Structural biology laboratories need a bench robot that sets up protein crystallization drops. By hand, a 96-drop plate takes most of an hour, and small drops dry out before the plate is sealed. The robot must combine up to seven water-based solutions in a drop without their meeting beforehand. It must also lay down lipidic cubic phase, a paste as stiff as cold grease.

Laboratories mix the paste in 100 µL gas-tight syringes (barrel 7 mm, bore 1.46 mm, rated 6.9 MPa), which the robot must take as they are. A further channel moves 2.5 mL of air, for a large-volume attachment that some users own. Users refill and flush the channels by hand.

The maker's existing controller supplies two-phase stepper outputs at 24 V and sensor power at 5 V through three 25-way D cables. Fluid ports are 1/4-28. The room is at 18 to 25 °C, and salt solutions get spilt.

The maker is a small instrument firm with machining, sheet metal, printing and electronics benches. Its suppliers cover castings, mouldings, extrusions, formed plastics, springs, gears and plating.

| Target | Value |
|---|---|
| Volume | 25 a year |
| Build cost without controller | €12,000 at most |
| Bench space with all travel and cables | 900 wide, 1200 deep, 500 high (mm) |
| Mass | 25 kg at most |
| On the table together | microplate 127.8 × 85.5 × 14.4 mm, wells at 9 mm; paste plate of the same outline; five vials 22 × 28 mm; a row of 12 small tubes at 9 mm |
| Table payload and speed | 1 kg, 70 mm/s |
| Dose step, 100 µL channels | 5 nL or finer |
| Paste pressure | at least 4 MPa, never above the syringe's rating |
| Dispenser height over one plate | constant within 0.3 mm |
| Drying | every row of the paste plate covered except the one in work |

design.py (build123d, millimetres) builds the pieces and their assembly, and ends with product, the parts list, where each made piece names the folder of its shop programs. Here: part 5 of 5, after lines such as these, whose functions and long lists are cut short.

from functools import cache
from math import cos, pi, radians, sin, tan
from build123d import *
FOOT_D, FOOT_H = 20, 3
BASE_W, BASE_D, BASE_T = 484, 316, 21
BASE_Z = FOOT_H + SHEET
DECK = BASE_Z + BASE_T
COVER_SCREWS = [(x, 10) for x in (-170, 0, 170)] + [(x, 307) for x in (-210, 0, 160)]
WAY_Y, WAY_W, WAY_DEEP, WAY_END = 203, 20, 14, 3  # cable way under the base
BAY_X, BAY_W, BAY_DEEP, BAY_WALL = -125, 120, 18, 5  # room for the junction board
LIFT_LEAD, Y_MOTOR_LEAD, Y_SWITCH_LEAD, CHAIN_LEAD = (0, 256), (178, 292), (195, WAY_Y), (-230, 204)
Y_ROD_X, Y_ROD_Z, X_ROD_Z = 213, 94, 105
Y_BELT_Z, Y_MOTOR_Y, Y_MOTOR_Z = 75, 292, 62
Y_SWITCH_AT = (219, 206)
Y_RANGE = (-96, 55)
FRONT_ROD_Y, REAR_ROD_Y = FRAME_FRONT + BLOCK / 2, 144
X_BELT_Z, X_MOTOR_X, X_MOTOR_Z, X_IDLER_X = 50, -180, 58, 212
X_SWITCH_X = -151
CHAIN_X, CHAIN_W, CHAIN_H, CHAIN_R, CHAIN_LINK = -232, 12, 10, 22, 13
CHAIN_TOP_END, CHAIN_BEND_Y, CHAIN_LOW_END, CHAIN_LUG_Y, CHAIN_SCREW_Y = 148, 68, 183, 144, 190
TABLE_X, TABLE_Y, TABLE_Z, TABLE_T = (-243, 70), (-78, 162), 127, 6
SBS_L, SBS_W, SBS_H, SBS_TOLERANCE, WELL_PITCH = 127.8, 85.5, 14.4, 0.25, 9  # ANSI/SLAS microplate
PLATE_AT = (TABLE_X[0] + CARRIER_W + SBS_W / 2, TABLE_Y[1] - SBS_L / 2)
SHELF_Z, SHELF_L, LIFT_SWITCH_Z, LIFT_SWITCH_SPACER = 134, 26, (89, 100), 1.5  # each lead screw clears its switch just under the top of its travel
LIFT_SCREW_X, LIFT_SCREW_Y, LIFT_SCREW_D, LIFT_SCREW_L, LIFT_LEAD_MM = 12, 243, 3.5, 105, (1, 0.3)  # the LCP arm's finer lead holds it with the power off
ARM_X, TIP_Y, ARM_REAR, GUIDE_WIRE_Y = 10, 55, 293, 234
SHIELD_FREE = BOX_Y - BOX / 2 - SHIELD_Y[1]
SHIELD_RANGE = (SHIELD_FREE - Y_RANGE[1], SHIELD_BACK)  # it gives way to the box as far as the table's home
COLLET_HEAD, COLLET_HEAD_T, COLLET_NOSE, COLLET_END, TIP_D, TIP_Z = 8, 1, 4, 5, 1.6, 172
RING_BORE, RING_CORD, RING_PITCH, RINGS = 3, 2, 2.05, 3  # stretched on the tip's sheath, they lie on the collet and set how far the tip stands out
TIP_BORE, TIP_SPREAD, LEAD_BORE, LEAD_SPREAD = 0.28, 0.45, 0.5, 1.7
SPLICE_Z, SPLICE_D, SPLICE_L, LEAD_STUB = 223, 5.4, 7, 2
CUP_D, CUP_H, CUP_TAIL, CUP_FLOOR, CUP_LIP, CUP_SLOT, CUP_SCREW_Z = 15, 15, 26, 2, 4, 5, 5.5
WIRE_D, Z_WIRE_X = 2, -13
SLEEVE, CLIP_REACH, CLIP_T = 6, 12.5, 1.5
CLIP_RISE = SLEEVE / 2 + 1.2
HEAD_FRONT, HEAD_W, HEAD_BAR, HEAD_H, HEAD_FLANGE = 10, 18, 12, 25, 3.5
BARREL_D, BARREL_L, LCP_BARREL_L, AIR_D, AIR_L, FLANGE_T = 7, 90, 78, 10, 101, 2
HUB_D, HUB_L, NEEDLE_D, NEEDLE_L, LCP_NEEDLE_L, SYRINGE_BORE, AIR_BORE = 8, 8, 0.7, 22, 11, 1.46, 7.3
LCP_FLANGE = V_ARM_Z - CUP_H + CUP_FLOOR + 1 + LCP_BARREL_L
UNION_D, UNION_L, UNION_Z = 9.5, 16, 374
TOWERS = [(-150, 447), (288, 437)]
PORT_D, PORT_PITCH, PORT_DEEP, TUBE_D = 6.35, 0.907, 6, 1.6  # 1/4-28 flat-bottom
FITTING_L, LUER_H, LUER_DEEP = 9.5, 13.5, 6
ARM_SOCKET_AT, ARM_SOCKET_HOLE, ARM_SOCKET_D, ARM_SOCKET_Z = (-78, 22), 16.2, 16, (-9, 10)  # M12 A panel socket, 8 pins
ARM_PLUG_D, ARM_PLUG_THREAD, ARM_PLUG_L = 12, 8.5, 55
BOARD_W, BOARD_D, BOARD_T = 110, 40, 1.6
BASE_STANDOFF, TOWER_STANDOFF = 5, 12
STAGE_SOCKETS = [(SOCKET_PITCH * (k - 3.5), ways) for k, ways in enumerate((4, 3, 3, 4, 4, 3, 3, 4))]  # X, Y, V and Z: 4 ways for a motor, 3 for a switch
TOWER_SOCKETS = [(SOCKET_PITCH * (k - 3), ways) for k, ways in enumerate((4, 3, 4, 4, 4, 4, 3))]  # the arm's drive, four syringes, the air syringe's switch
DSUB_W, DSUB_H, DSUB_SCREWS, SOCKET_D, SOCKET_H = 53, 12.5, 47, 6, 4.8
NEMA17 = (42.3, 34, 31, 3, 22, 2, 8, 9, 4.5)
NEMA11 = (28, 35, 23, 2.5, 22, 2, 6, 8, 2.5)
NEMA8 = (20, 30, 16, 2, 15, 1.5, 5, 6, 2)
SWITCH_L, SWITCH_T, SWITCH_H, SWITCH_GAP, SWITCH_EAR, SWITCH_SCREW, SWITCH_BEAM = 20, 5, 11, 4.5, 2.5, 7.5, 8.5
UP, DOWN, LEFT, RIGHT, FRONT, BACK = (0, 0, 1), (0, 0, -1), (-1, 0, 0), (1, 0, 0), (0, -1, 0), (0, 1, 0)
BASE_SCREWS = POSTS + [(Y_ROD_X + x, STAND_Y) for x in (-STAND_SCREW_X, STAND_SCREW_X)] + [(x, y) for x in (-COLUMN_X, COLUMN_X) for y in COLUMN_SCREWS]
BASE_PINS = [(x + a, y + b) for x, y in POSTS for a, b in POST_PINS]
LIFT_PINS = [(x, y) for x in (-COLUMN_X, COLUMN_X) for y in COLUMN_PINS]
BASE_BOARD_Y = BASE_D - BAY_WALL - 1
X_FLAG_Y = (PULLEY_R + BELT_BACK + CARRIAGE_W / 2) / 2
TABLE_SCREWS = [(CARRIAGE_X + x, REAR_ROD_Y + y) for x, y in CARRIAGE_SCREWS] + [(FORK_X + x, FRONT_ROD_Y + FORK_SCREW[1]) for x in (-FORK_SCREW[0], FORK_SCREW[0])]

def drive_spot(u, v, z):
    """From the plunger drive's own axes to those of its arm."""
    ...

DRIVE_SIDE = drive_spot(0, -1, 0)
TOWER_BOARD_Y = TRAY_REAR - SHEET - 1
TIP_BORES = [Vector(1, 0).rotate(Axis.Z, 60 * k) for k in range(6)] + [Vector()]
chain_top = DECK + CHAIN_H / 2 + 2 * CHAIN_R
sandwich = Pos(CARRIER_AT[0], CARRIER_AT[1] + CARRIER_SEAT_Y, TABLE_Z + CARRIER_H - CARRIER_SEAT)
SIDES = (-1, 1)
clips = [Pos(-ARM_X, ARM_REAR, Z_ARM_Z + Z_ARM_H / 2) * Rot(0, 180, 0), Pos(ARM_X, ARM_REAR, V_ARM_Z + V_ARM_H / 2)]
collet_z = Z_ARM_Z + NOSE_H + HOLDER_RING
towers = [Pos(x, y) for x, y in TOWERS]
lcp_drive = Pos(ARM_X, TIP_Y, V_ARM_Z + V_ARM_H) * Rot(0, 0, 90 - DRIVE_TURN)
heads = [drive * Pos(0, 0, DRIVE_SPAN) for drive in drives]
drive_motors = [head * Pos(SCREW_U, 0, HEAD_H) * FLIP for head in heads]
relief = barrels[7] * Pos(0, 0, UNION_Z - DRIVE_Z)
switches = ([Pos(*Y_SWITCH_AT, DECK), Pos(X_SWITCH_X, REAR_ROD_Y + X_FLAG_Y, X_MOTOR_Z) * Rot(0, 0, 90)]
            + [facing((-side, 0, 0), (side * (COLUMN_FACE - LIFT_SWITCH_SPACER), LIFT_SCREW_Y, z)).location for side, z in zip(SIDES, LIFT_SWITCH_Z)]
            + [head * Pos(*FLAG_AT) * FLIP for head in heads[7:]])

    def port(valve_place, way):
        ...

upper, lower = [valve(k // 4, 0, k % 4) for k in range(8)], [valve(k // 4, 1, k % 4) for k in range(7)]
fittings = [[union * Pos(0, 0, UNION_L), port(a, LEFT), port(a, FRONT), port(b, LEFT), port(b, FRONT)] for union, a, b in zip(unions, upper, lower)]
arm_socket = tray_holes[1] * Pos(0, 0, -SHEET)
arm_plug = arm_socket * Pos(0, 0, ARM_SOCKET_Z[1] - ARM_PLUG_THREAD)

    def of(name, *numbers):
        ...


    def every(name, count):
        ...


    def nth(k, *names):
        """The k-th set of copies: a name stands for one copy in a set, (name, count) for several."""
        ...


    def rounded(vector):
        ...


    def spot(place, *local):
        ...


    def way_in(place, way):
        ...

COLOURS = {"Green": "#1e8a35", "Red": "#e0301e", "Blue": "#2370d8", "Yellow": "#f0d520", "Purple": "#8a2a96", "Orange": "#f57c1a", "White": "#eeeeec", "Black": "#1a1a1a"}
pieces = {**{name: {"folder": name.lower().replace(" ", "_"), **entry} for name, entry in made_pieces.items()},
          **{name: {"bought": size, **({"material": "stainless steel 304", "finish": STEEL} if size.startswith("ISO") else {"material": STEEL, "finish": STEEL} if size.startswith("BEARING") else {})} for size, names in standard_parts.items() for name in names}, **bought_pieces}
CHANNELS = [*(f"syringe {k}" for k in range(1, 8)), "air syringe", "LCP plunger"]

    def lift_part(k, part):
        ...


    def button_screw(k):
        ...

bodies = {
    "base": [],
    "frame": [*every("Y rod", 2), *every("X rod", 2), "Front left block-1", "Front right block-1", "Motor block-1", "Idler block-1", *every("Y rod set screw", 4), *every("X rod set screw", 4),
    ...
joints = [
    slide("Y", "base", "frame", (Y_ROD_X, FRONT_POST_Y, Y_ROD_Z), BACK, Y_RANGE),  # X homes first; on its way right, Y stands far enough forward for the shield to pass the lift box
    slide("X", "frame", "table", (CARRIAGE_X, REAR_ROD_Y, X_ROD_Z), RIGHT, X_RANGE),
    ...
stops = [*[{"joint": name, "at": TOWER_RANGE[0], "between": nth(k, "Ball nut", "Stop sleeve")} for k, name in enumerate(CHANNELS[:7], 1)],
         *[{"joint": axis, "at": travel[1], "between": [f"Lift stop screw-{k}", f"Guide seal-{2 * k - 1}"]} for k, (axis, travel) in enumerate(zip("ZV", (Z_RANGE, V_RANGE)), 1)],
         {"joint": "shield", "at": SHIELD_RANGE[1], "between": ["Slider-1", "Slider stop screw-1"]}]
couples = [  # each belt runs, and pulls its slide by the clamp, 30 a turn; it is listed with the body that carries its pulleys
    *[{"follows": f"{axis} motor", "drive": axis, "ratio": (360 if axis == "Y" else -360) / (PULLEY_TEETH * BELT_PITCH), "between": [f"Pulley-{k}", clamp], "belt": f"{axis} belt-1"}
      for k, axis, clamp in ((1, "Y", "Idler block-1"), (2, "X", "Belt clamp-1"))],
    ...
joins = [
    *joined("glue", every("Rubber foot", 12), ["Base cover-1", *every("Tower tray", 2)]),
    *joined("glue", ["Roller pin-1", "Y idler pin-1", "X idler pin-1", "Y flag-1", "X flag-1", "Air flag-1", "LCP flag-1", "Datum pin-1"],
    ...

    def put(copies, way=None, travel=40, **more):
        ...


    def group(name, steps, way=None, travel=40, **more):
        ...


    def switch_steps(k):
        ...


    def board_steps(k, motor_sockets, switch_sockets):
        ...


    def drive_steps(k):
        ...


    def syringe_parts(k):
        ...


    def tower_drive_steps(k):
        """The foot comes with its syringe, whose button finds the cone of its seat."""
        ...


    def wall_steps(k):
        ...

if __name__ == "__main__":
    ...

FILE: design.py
    def tower_steps(t):
        channels = range(4 * t - 3, 4 * t + 1)
        water = [k for k in channels if k < 8]
        its_valves = [*channels, *(k + 8 for k in water)]
        top = [put(of("Tower top", t)), *[step for k in channels for step in group(f"drive {k}", tower_drive_steps(k), DOWN, 150)], put(nth(t, ("Foot screw", 4)), UP, 130)]
        front = [put(nth(t, ("Valve rail", 2))[0]), put(nth(t, ("Upper standoff", 2)), BACK, 10), put(nth(2 * t - 1, ("Valve rail screw", 2)), FRONT, 20)]
        below = [put(nth(t, ("Valve rail", 2))[1]), put(nth(t, ("Lower standoff", 2)), BACK, 10), put(nth(2 * t, ("Valve rail screw", 2)), FRONT, 20)]
        wall = [*wall_steps(2 * t - 1), *group(f"upper rail {t}", front, FRONT, 10), *group(f"lower rail {t}", below, FRONT, 10), put(nth(t, ("Standoff screw", 4)), BACK, 40)]
        return [put(of("Tower tray", t)), put(nth(t, ("Tray standoff", 4), ("Tray nut", 2)), DOWN, 15), put(nth(t + 1, ("Rubber foot", 4)), DOWN, 10),
                *([put("Grommet-1", BACK, 10)] if t == 1 else [put("Arm socket-1", FRONT, 190), put("Socket nut-1", BACK, 15)]),
                *board_steps(t + 1, range(5 * t, 5 * t + 5), (2 * t + 3, 2 * t + 4)), *group(f"front wall {t}", wall, UP, 170), *group(f"rear wall {t}", wall_steps(2 * t), UP, 310),
                put(nth(t, ("Tray screw", 4)), DOWN, 10), *group(f"top {t}", top, UP, 210), put(nth(2 * t - 1, ("Top screw", 2)), FRONT, 70), put(nth(2 * t, ("Top screw", 2)), BACK, 60),
                put(of("Motor plug", *range(4 * t + 1, 5 * t + 4)) + of("Switch plug", 5, 6) * (t - 1), UP, 20),
                put("Left shell-1" if t == 1 else "Right shell-1", FRONT, 40), put(of("Tip park", t), FRONT, 30),
                *[put(nth(k, "Valve body", "Valve key"), FRONT, 50) for k in its_valves], put([screw for k in its_valves for screw in nth(k, ("Valve screw", 2))], FRONT, 60),
                put(of("Luer port", *its_valves), UP, 10), put(of("Rear cover", t), BACK, 190), put(nth(t, ("Cover thumb screw", 2)), UP, 20), put(of("Gripper union", *water) + ["Relief union-1"] * (t == 2), UP, 20)]

    def arm_steps(k):
        way = (SIDES[k - 1], 0, 0)
        return [*group(f"lead screw {k}", [put(of("Screw stub", k)), put(lift_part(k, "screw"), DOWN, 10)], DOWN, 15), put("Stub set screw-1" if k == 1 else "Arm thumb screw-1", way, 15),
                *group(f"wire {k}", [put("Tube guide-1" if k == 1 else "Cable guide-1"), put(of("Guide nut", k), DOWN, 10)], UP, 10)]

    def rail_steps(k):
        """An arm is changed by undoing these; its rail stays in the carriage."""
        return [put(nth(k, ("Rail jam screw", 2)), BACK, 20), put(nth(k, ("Lift rail screw", 2)), (SIDES[k - 1], 0, 0), 30), put(of("Tube clip", k), BACK, 10), put(of("Clip screw", k), BACK, 20)]

    def column_steps(k):
        way = (SIDES[k - 1], 0, 0)
        guide = [put(nth(k, "Guide block", ("Guide seal", 2), "Lift rail")), put(of("Lift stop screw", k), way, 15)]
        return [put(of("Lift column", k)), put(of("Shelf dowel", k), UP, 15), *switch_steps(k + 2), *group(f"guide {k}", guide, (-way[0], 0, 0), 20), put(nth(k, ("Guide screw", 4)), way, 20)]

    def bush_steps(k):
        return [put(of("Y bush", k), FRONT, 30), put(of("Bush set screw", k), UP, 10)]

    FITTINGS = [f"{colour} fitting" for colour in list(COLOURS)[:7]]
    order = [
        put("Base-1"), put(every("Post dowel", len(BASE_PINS)) + every("Column dowel", len(LIFT_PINS)), UP, 10),
        *group("left post", [put("Left post-1"), *bush_steps(1)], UP, 10),
        *group("idler post", [put("Idler post-1"), *bush_steps(2), *group("yoke", [put("Idler yoke-1"), put(nth(1, "Idler", "Idler race"), BACK, 20), put("Y idler pin-1", UP, 20)], BACK, 25),
                              put(["Tension screw-1", "Yoke lock screw-1"], FRONT, 15)], UP, 10),
        *group("roller post", [put("Roller post-1"), put(nth(1, "Roller inner ring", "Roller"), UP, 15), put("Roller pin-1", LEFT, 25)], UP, 10),
        *group("belt post", [put("Belt post-1"), *bush_steps(3)], UP, 10),
        *group("Y drive", [put("Y motor block-1"), *group("Y motor", [put(nth(1, "Stage motor case", "Stage stator", "Stage rotor")), put("Pulley-1", UP, 20), put("Pulley set screw-1", LEFT, 20)], DOWN, 20),
                           put(every("Y motor screw", 4), UP, 30), put("Y motor stand-1", FRONT, 10), put(every("Stand screw", 4), FRONT, 25)], UP, 100),
        *switch_steps(1), *group("left column", column_steps(1), UP, 100), *group("right column", column_steps(2), path=[[0, 0, 6], [40, 0, 0]]),
        put(every("Base screw", len(BASE_SCREWS)), DOWN, 35),
        *group("lift motors", [put("Motor shelf-1"), *[put([lift_part(k, part) for part in ("motor case", "stator", "rotor")], DOWN, 10) for k in (1, 2)], put(every("Lift motor screw", 8), UP, 10)], UP, 130),
        put(every("Shelf screw", 2), UP, 20), put("Lift tube-1", UP, 200),
        *group("lid", [put("Lift lid-1"), put(every("Lid bush", 2), UP, 10)], UP, 90), put(every("Lid screw", 2), UP, 20),
        *group("base cover", [put("Base cover-1"), put(every("Base standoff", 4), DOWN, 10), put(every("Rubber foot", 4), DOWN, 10), *board_steps(1, range(1, 5), range(1, 5)),
                              put(every("Motor plug", 4) + every("Switch plug", 4), FRONT, 15)], DOWN, 25),
        put(every("Cover screw", len(COVER_SCREWS)), DOWN, 10),
        *group("rear beam", [
            put("Motor block-1"), put("X rod-2", RIGHT, 25), put("X rod set screw-3", BACK, 15),
            *group("X drive", [put("X motor plate-1"), *switch_steps(2), put(nth(2, "Stage motor case", "Stage stator", "Stage rotor"), UP, 25), put(every("X motor screw", 4), DOWN, 25),
                               put("Pulley-2", DOWN, 20), put("Pulley set screw-2", LEFT, 40)], DOWN, 45),
            put(every("Motor plate screw", 2), DOWN, 25),
            *group("X carriage", [put("X carriage-1"), put("X bush-1", LEFT, 30), put("X bush-2", RIGHT, 30), put("X flag-1", LEFT, 60)], RIGHT, 340),
            *group("idler block", [put("Idler block-1"), put(nth(2, "Idler", "Idler race"), LEFT, 20), put(["X idler pin-1", "Y flag-1"], DOWN, 25)], RIGHT, 15),
            put("X rod set screw-4", FRONT, 15), put("X belt-1", in_place="threaded"), put("Belt clamp-1", path=[[0, -2, 0], [0, 0, -30]]), put(nth(2, ("Belt clamp screw", 2)), FRONT, 30)], UP, 200),
        put(every("Y rod", 2), FRONT, 440), put("Y rod set screw-3", LEFT, 30), put("Y rod set screw-4", RIGHT, 30),
        *group("front beam", [put("X rod-1"), put("Front left block-1", LEFT, 20), put("Front right block-1", RIGHT, 15), put(every("X rod set screw", 2), FRONT, 10)], FRONT, 25),
        put("Y rod set screw-1", LEFT, 30), put("Y rod set screw-2", RIGHT, 30), put("Brace-1", UP, 120), put(every("Brace screw", 2), UP, 20),
        put("Y belt-1", in_place="threaded"), put("Clamp plate-1", RIGHT, 30), put(nth(1, ("Belt clamp screw", 2)), RIGHT, 35),
        put("Cable chain-1", LEFT, 30), put("Chain screw-1", UP, 80), put("Chain screw-2", LEFT, 30),
        *group("fork", [put("Fork-1"), put("Roller spacer-1", FRONT, 20), put(nth(2, "Roller inner ring", "Roller"), FRONT, 15), put("Roller screw-1", FRONT, 25)], path=[[0, 15, 0], [0, 0, 130]]),
        *group("table", [put("Table-1"), put("Datum pin-1", UP, 10), put("Back fence-1", BACK, 10), put(every("Fence screw", 3), BACK, 15), put("Slider rail-1", LEFT, 10),
                         put(every("Slider rail screw", 2) + ["Slider stop screw-1"], LEFT, 20)], UP, 120),
        put(every("Table screw", len(TABLE_SCREWS)), UP, 20), put("Plate carrier-1", UP), put(["Sandwich glass-1", "Sandwich spacer-1"], UP), put("Microplate-1", UP), put("Loading block-1", UP),
        put(every("Vial", 5), UP), put(every("Plate clamp", 3), UP), put(every("Clamp knob", 3), UP), put("Slider-1", FRONT, 130),
        *group("shield", [put("Shield angle-1"), put("Shield felt-1", RIGHT, 15), put("Shield-1", RIGHT, 15), put(every("Shield screw", 2), UP, 10), put(every("Shield nut", 2), DOWN, 30)], path=[[-2, 0, 0], [0, 0, 40]]),
        put(every("Shield knob", 2), LEFT, 15),
        *group("tip arm", [put("Tip arm-1"), *arm_steps(1), put("Tip holder-1", UP, 20), put("Holder set screw-1", FRONT, 10)], UP, 150),
        *rail_steps(1),
        *group("LCP arm", [put("LCP arm-1"), *arm_steps(2), put("End bush-9", UP, 10), *group("nose cup", [put("Nose cup-1"), put(every("Cup pin", 2), UP, 10)], DOWN, 30), put("Cup screw-1", DOWN, 25),
                           put(syringe_parts(9), path=[[0, 0, CUP_LIP + 0.5], rounded(drive_spot(-40, 0, 0))]), put("Nose thumb screw-1", rounded(DRIVE_SIDE), 10),
                           *group("LCP drive", drive_steps(9), UP, 130), put(nth(9, ("Drive rod set screw", 2)), rounded(DRIVE_SIDE), 20), put(button_screw(9), way_in(lcp_drive, LEFT), 10)], UP, 150),
        *rail_steps(2),
        *group("collet", [put("Tip collet-1"), put("Collet nose-1", DOWN, 10)], UP, 40),
        *group("tip", [put("Tip-1"), *[put(ring, DOWN, 50) for ring in every("Collet ring", RINGS)[::-1]]], UP, 50),
        *group("left tower", tower_steps(1), BACK, 50), *group("right tower", tower_steps(2), BACK, 50),
        put([f"{name}-1" for name in FITTINGS] + ["Black fitting-2"], UP, 10), put([f"{name}-{k}" for name in FITTINGS for k in (2, 4)] + ["Black fitting-1"], LEFT, 7),
        put([f"{name}-{k}" for name in FITTINGS for k in (3, 5)], DOWN, 10),
        *[put(nth(k, "Refill barrel", "Refill plunger"), UP, 20) for k in range(1, 8)], put(["Plastic barrel-1", "Plastic plunger-1"], UP, 20), put("Arm plug-1", BACK, 15),
    ]

    # ---- Supply and leads. The controller (100 to 240 V) holds the mains fuse and earth, and gives two fused rails through three 25-way D cables;
    # its stop button cuts the first. No mains reaches the stage or the towers. The stage has a socket and the towers have plugs, so a tower's cable does not fit the stage.
    #   24 V, 5 A, chopped by one driver a motor:
    #     X and Y motors, 0.53 A a phase, and Z and V motors, 0.4 and 0.25 A: stage socket, stage board, a 4-core lead each (X through the chain)
    #     syringes 1 to 4, 0.4 A: left tower's plug and board, a 4-core lead each
    #     syringes 5 to 7, air syringe and LCP plunger, 0.4 A: right tower's plug and board (LCP through the arm socket and the black sleeved cable)
    #     at 0.4 A a syringe motor runs with 21 mN m; after 9 for its detent, nut, bearings and bush, 12 are left, or 70 N at the carriage. The water channels home at 0.25 A.
    #     The magnets, not the current, guard the glass and the plungers: behind a shut valve or a clogged needle the button's cup lets go, and homing picks it up again. The air syringe has a relief valve instead
    #   5 V, 0.2 A, for the home switches, one input each, and the tower boards' ready lamps:
    #     X, Y, Z and V: stage board, a 3-core lead each; air syringe and LCP plunger: right tower's board
    MOTOR_LEAD, SWITCH_LEAD, GREY_LEAD = 2.5, 2, "#c4c4c0 plastic"

    def cable(d, finish, *stations):
        """A station is (body, point, direction); without a direction it follows its neighbours."""
        points = [Vector(station[1]) for station in stations]
        ways = [station[2] if len(station) > 2 else (points[k + 1] - points[k]).normalized() + (points[k] - points[k - 1]).normalized() for k, station in enumerate(stations)]
        return {"d": d, "finish": finish, "through": [[station[0], rounded(point), rounded(Vector(way).normalized())] for station, point, way in zip(stations, points, ways)]}

    def fixed(place, *stations):
        return [("base", spot(place, *point), *(way_in(place, way) for way in direction)) for point, *direction in stations]

    def stage_lead(k, lane, *stations):
        """From the k-th plug of the stage board, along its lane in the cable way."""
        x, ways = STAGE_SOCKETS[k]
        x, z, turn = BAY_X + x, BASE_Z + 7, -1 if k < 2 else 1
        start = [("base", (x, BASE_BOARD_Y - BOARD_D - 1.5, z), FRONT), ("base", (x, WAY_Y + lane + 10, z), FRONT), ("base", (x + 10 * turn, WAY_Y + lane, z), (turn, 0, 0))]
        return cable(MOTOR_LEAD if ways == 4 else SWITCH_LEAD, "black rubber", *start, *stations)

    def chain_lead(k, shift, *stations):
        x, y, low = CHAIN_X + shift, CHAIN_LEAD[1], DECK + CHAIN_H / 2
        return stage_lead(k, y - WAY_Y - shift, ("base", (x + 10, y - shift, BASE_Z + 7), LEFT), ("base", (x, y - shift, DECK - 4), UP), ("base", (x, y - 12, low + 1), FRONT),
                          ("base", (x, CHAIN_LOW_END - 10, low), FRONT), ("base", (x, CHAIN_BEND_Y, low), FRONT), ("frame", (x, CHAIN_BEND_Y - CHAIN_R, low + CHAIN_R), UP),
                          ("frame", (x, CHAIN_BEND_Y, chain_top), BACK), ("frame", (x, CHAIN_TOP_END + 2, chain_top), BACK), *stations) | {"finish": GREY_LEAD}

    def lift_lead(k, lane, side, motor_lead):
        x, y, z = side * (1.5 if motor_lead else 4), LIFT_LEAD[1] + (3 if motor_lead else -2), BASE_Z + 7
        switch_z = LIFT_SWITCH_Z[side > 0]
        end = ([("base", (side * 4, y + 3, SHELF_Z - 38), UP), ("base", (side * 6, LIFT_SCREW_Y + NEMA8[0] / 2, SHELF_Z - 27), FRONT)] if motor_lead else
               [("base", (side * 15, y + 3, switch_z - 10), UP), ("base", (side * 15, LIFT_SCREW_Y + SWITCH_L / 4, switch_z), FRONT)])
        return stage_lead(k, lane, ("base", (x - 10, WAY_Y + lane, z), RIGHT), ("base", (x, WAY_Y + lane + 10, z), BACK), ("base", (x, y - 10, z), BACK), ("base", (x, y, z + 10), UP), *end)

    def tower_plug(k):
        return (TOWER_SOCKETS[k][0], TOWER_BOARD_Y - BOARD_D + 3.3, FOOT_H + TOWER_STANDOFF + BOARD_T + SOCKET_D + 2.5)

    def motor_lead(k):
        x, y, z = tower_plug(2 + k % 4)
        end = spot(drive_motors[k], NEMA11[0] / 2 + 7, 0, 1 - NEMA11[1])
        return cable(MOTOR_LEAD, "black rubber", *fixed(towers[k // 4], ((x, y, z), UP), ((x, y - 14, z + 22), (0, -1, 0.6))), ("base", end, UP))

    # Loops from the syringes to the upper valves: crest, outermost point and way down of each, on its tower
    LOOPS = [((-106, 105, 423), (-143, 40, 345), (-133, 13, 285)), ((-102, 72, 421), (-131, 30, 353), (-92, 21, 303), (-72, 13, 282)), ((42, 70, 436), (-22, 25, 350), (-21, 11, 285)),
             ((50, 110, 429), (4, 45, 357), (24, 16.5, 294)), ((-114, 110, 418), (-177, 50, 370), (-151, 14, 305)), ((-118, 70, 425), (-163, 40, 385), (-92, 21, 308), (-72, 13, 282)),
             ((35, 70, 421), (-29, 30, 364), (-25, 10, 295)), ((42, 118, 419), (13, 83, 394), (1, 58, 363), (3, 33, 321), (18, 14, 284))]
    HANGS = [(-213, -178), (-173, -161), (-136, -157), (-66, -75), (235, 253), (276, 281), (305, 271)]  # x of each tip tube half way down and near the bench
    SLEEVE_MOUTH = Vector(-ARM_X - CLIP_REACH, BASE_D + 34, SLEEVE / 2 + 1)

    def tube_end(place, sense):
        return "base", spot(place, 0, 0, FITTING_L), way_in(place, (0, 0, sense))

    def through_clip(body, place, sense):
        return [(body, spot(place, CLIP_REACH, CLIP_RISE, 0)[:2] + [place.position.Z + 6 * step * sense], (0, 0, sense)) for step in (-1, 1)]

    def loop(k, start, end):
        return [start, *fixed(towers[k // 4], *[(point,) for point in LOOPS[k]]), tube_end(end, -1)]

    TUBE = "#dde3ea plastic"
    sleeve = cable(SLEEVE, "#e8e8e8 plastic", ("base", SLEEVE_MOUTH, FRONT), ("base", (SLEEVE_MOUTH.X, BASE_D + 8, 34), (0, -0.3, 1)), *through_clip("tip arm", clips[0], 1), ("tip arm", (-28, 278, 248)),
                   ("tip arm", (Z_WIRE_X - 5, GUIDE_WIRE_Y, 277), (0.15, -1, 0.3)), ("tip arm", (-9, 150, 282)), ("tip arm", (-8, 82, 259)),
                   *[("tip", (-ARM_X, TIP_Y, z), DOWN) for z in (SPLICE_Z + SPLICE_L + LEAD_STUB, collet_z + COLLET_HEAD_T + RINGS * RING_PITCH + 1)])

    def in_sleeve(k):
        """The k-th tube's way through the sleeve, to its own lead of the tip."""
        place = TIP_BORES[k] * LEAD_SPREAD
        return [(body, Vector(point) + Vector(RIGHT) * place.X + Vector(RIGHT).cross(Vector(way)) * place.Y, way) for body, point, way in sleeve["through"][:-1]]

    def channel_tubes(k):
        at_union, upper_in, upper_out, lower_in, lower_out = fittings[k]
        y, side, lane = TOWERS[k // 4][1], 1 if k < 4 else -1, SLEEVE_MOUTH.Y + 10 + 2 * (k % 4)
        return [cable(TUBE_D, TUBE, *stations) for stations in (
            loop(k, tube_end(at_union, 1), upper_in),
            [tube_end(upper_out, 1), ("base", Vector(spot(lower_in, 0, 0, FITTING_L + 12)) + (0, 3, 16), (-0.2, -0.2, -1)), tube_end(lower_in, -1)],
            [tube_end(lower_out, 1), ("base", (HANGS[k][0], y - 20, 115)), ("base", (HANGS[k][1], y - 38, 42)), ("base", (HANGS[k][1] + 20 * side, lane, 2), (side, -0.3, 0)),
             ("base", (in_sleeve(k)[0][1].X - 12 * side, lane, 2), (side, 0, 0)), *in_sleeve(k)])]

    plug_end = Vector(spot(arm_plug, 0, 0, ARM_PLUG_L))
    cables = [
        chain_lead(0, 1.5, ("frame", (CHAIN_X + 10, REAR_ROD_Y + 14, chain_top + 1), RIGHT), ("frame", (X_MOTOR_X - NEMA17[0] / 2, REAR_ROD_Y + 14, chain_top + 8), (1, 0, 0.4))),
        chain_lead(1, -1.5, ("frame", (CHAIN_X + 9, REAR_ROD_Y + 17, chain_top), RIGHT), ("frame", (X_MOTOR_X - 30, REAR_ROD_Y + 17, chain_top - 2)), ("frame", (X_MOTOR_X - 15, REAR_ROD_Y + 24, 70), RIGHT),
                   ("frame", (X_SWITCH_X - 8, REAR_ROD_Y + 25, 66), RIGHT), ("frame", (X_SWITCH_X, REAR_ROD_Y + X_FLAG_Y + SWITCH_L / 4, 66), FRONT)),
        stage_lead(2, -7.5, ("base", (Y_SWITCH_LEAD[0] - 30, WAY_Y - 7.5, BASE_Z + 7), RIGHT), ("base", (Y_SWITCH_LEAD[0] - 9, WAY_Y, BASE_Z + 7), RIGHT), ("base", (*Y_SWITCH_LEAD, DECK - 4), UP),
                   ("base", (Y_SWITCH_AT[0] - SWITCH_L / 4, Y_SWITCH_AT[1], DECK + 8), RIGHT)),
        stage_lead(3, -4.5, ("base", (Y_MOTOR_LEAD[0] - 40, WAY_Y - 4.5, BASE_Z + 7), RIGHT), ("base", (Y_MOTOR_LEAD[0], WAY_Y + 20, BASE_Z + 7), BACK),
                   ("base", (Y_MOTOR_LEAD[0], Y_MOTOR_LEAD[1] - 10, BASE_Z + 7), BACK), ("base", (*Y_MOTOR_LEAD, DECK - 4), UP), ("base", (Y_ROD_X - NEMA17[0] / 2, Y_MOTOR_Y, DECK + 8), RIGHT)),
        lift_lead(4, -1.5, 1, True), lift_lead(5, 1.5, 1, False), lift_lead(6, 4.5, -1, False), lift_lead(7, 7.5, -1, True),
        *[motor_lead(k) for k in range(8)],
        cable(SWITCH_LEAD, "black rubber", *fixed(towers[1], (tower_plug(6), UP), ((32, 156, 50), (-0.3, -1, 0.8)), ((18, 150, 98), UP), ((18, 150, 150), UP)), ("base", spot(switches[4], SWITCH_L / 4, 0, 6), RIGHT)),
        cable(SLEEVE, "black rubber", ("LCP arm", spot(drive_motors[8], NEMA11[0] / 2 + 10, -8, -3), (-0.3, 0.5, -1)), ("LCP arm", (15, 135, 343)), ("LCP arm", (18, 178.5, 324), (0, 0.75, -0.66)), ("LCP arm", (14, 232, 280)),
              ("LCP arm", (18, 282, 245)), *through_clip("LCP arm", clips[1], -1), ("base", (28, 335, 90)), ("base", (45, 390, SLEEVE / 2), BACK), ("base", (60, plug_end.Y - 20, SLEEVE / 2), BACK),
              ("base", (plug_end.X - 70, plug_end.Y + 55, SLEEVE / 2), RIGHT), ("base", plug_end + (0, 10, 0), FRONT), ("base", plug_end, FRONT)),
        *[cable(d, "black rubber", ("base", spot(arm_socket, shift, 0, ARM_SOCKET_Z[0]), FRONT),
                *fixed(towers[1], ((ARM_SOCKET_AT[0] + shift + 4, 176, 34), (0.3, -0.6, 1)), ((tower_plug(k)[0] - 18, 169, 46 + 5 * k), RIGHT), (tower_plug(k), DOWN))) for k, (d, shift) in enumerate(((MOTOR_LEAD, 1.5), (SWITCH_LEAD, -1.5)))],
        cable(SWITCH_LEAD, GREY_LEAD, ("LCP arm", spot(switches[5], -SWITCH_L / 4, 0, 6), way_in(lcp_drive, (-1, 0.7, 0))), ("LCP arm", spot(heads[8], 21, 11, -2)), ("LCP arm", spot(heads[8], 15, 12, 8), UP),
              ("LCP arm", spot(heads[8], 20, 16, 17)), ("LCP arm", spot(heads[8], 33, 15.5, 22)), ("LCP arm", spot(heads[8], 40, 5, HEAD_H + 3), UP)),
        *[tube for k in range(7) for tube in channel_tubes(k)], sleeve,
        # The relief union joins the air syringe's needle to its tube, ahead of any valve; the valve's bottom port is for the large-volume arm
        cable(TUBE_D, TUBE, *loop(7, tube_end(relief * Pos(0, 0, UNION_L), 1), port(upper[7], LEFT))),
    ]

    source = Vector(PLATE_AT[0] - 3.5 * WELL_PITCH, PLATE_AT[1] - 5.5 * WELL_PITCH)
    well = Vector(sandwich.position.X + WELL_PITCH / 2, sandwich.position.Y - 5.5 * WELL_PITCH)
    draw, under_needle, under_tip = Vector(-ARM_X, TIP_Y) - source, Vector(ARM_X, TIP_Y) - well, Vector(-ARM_X, TIP_Y) - well
    glass = sandwich.position.Z + 1
    show = [
        {"move": {"X": draw.X, "Y": draw.Y}, "seconds": 0.9},
        {"move": {"Z": TABLE_Z + SBS_H - 6 - TIP_Z}, "seconds": 0.5},
        {"move": dict.fromkeys(CHANNELS[:8], -20), "seconds": 0.5},
        {"move": {"Z": 0}, "seconds": 0.4},
        {"move": {"X": under_needle.X}, "seconds": 0.5},
        {"move": {"Y": SHIELD_FREE}, "seconds": 0.15},
        {"move": {"Y": under_needle.Y, "shield": SHIELD_FREE - under_needle.Y}, "seconds": 0.1},
        {"move": {"V": glass + 0.3 - (LCP_FLANGE - LCP_BARREL_L - 1 - LCP_NEEDLE_L)}, "seconds": 0.5},
        {"move": {"LCP plunger": -35}, "seconds": 0.5},
        {"move": {"V": 0}, "seconds": 0.4},
        {"move": {"X": under_tip.X}, "seconds": 0.2},
        {"move": {"Z": glass - TIP_Z}, "seconds": 0.4},
        {"move": dict.fromkeys(CHANNELS[:8], 20), "seconds": 0.5},
        {"move": {"Z": 0}, "seconds": 0.4},
        {"move": {"Y": Y_RANGE[1], "shield": SHIELD_RANGE[0]}, "seconds": 0.6},
    ]

    product = {
        "name": "Oryx8 protein crystallization robot with LCP arm",
        "yearly": 25,
        "pieces": pieces, "bodies": bodies, "joins": joins, "joints": joints, "stops": stops, "couples": couples, "order": order, "cables": cables, "show": show,
        "slings": [["Cable chain-1", "base", "frame"]],
        "drives": [*[{"joint": axis, "by": nth(k, "Stage stator", "Stage rotor"), "rated": 20, "peak": 40, "speed": 70} for k, axis in enumerate("YX", 1)],
                   *[{"joint": axis, "by": [lift_part(k, "stator"), lift_part(k, "rotor")], "rated": 25, "peak": 45, "speed": 20 * LIFT_LEAD_MM[k - 1]} for k, axis in enumerate("ZV", 1)],
                   *[{"joint": name, "by": nth(k, "Drive stator", "Drive rotor"), "rated": 50, "peak": 70, "speed": 4} for k, name in enumerate(CHANNELS, 1)]],  # at the carriage, after the drive's own drag
        "tools": [{"on": "Table-1", "at": [*PLATE_AT, TABLE_Z], "payload_kg": 1}],
        "carries": [{"on": ["Table-1"], "newtons": 10}],
        "spec": {"grams": 22000},
    }
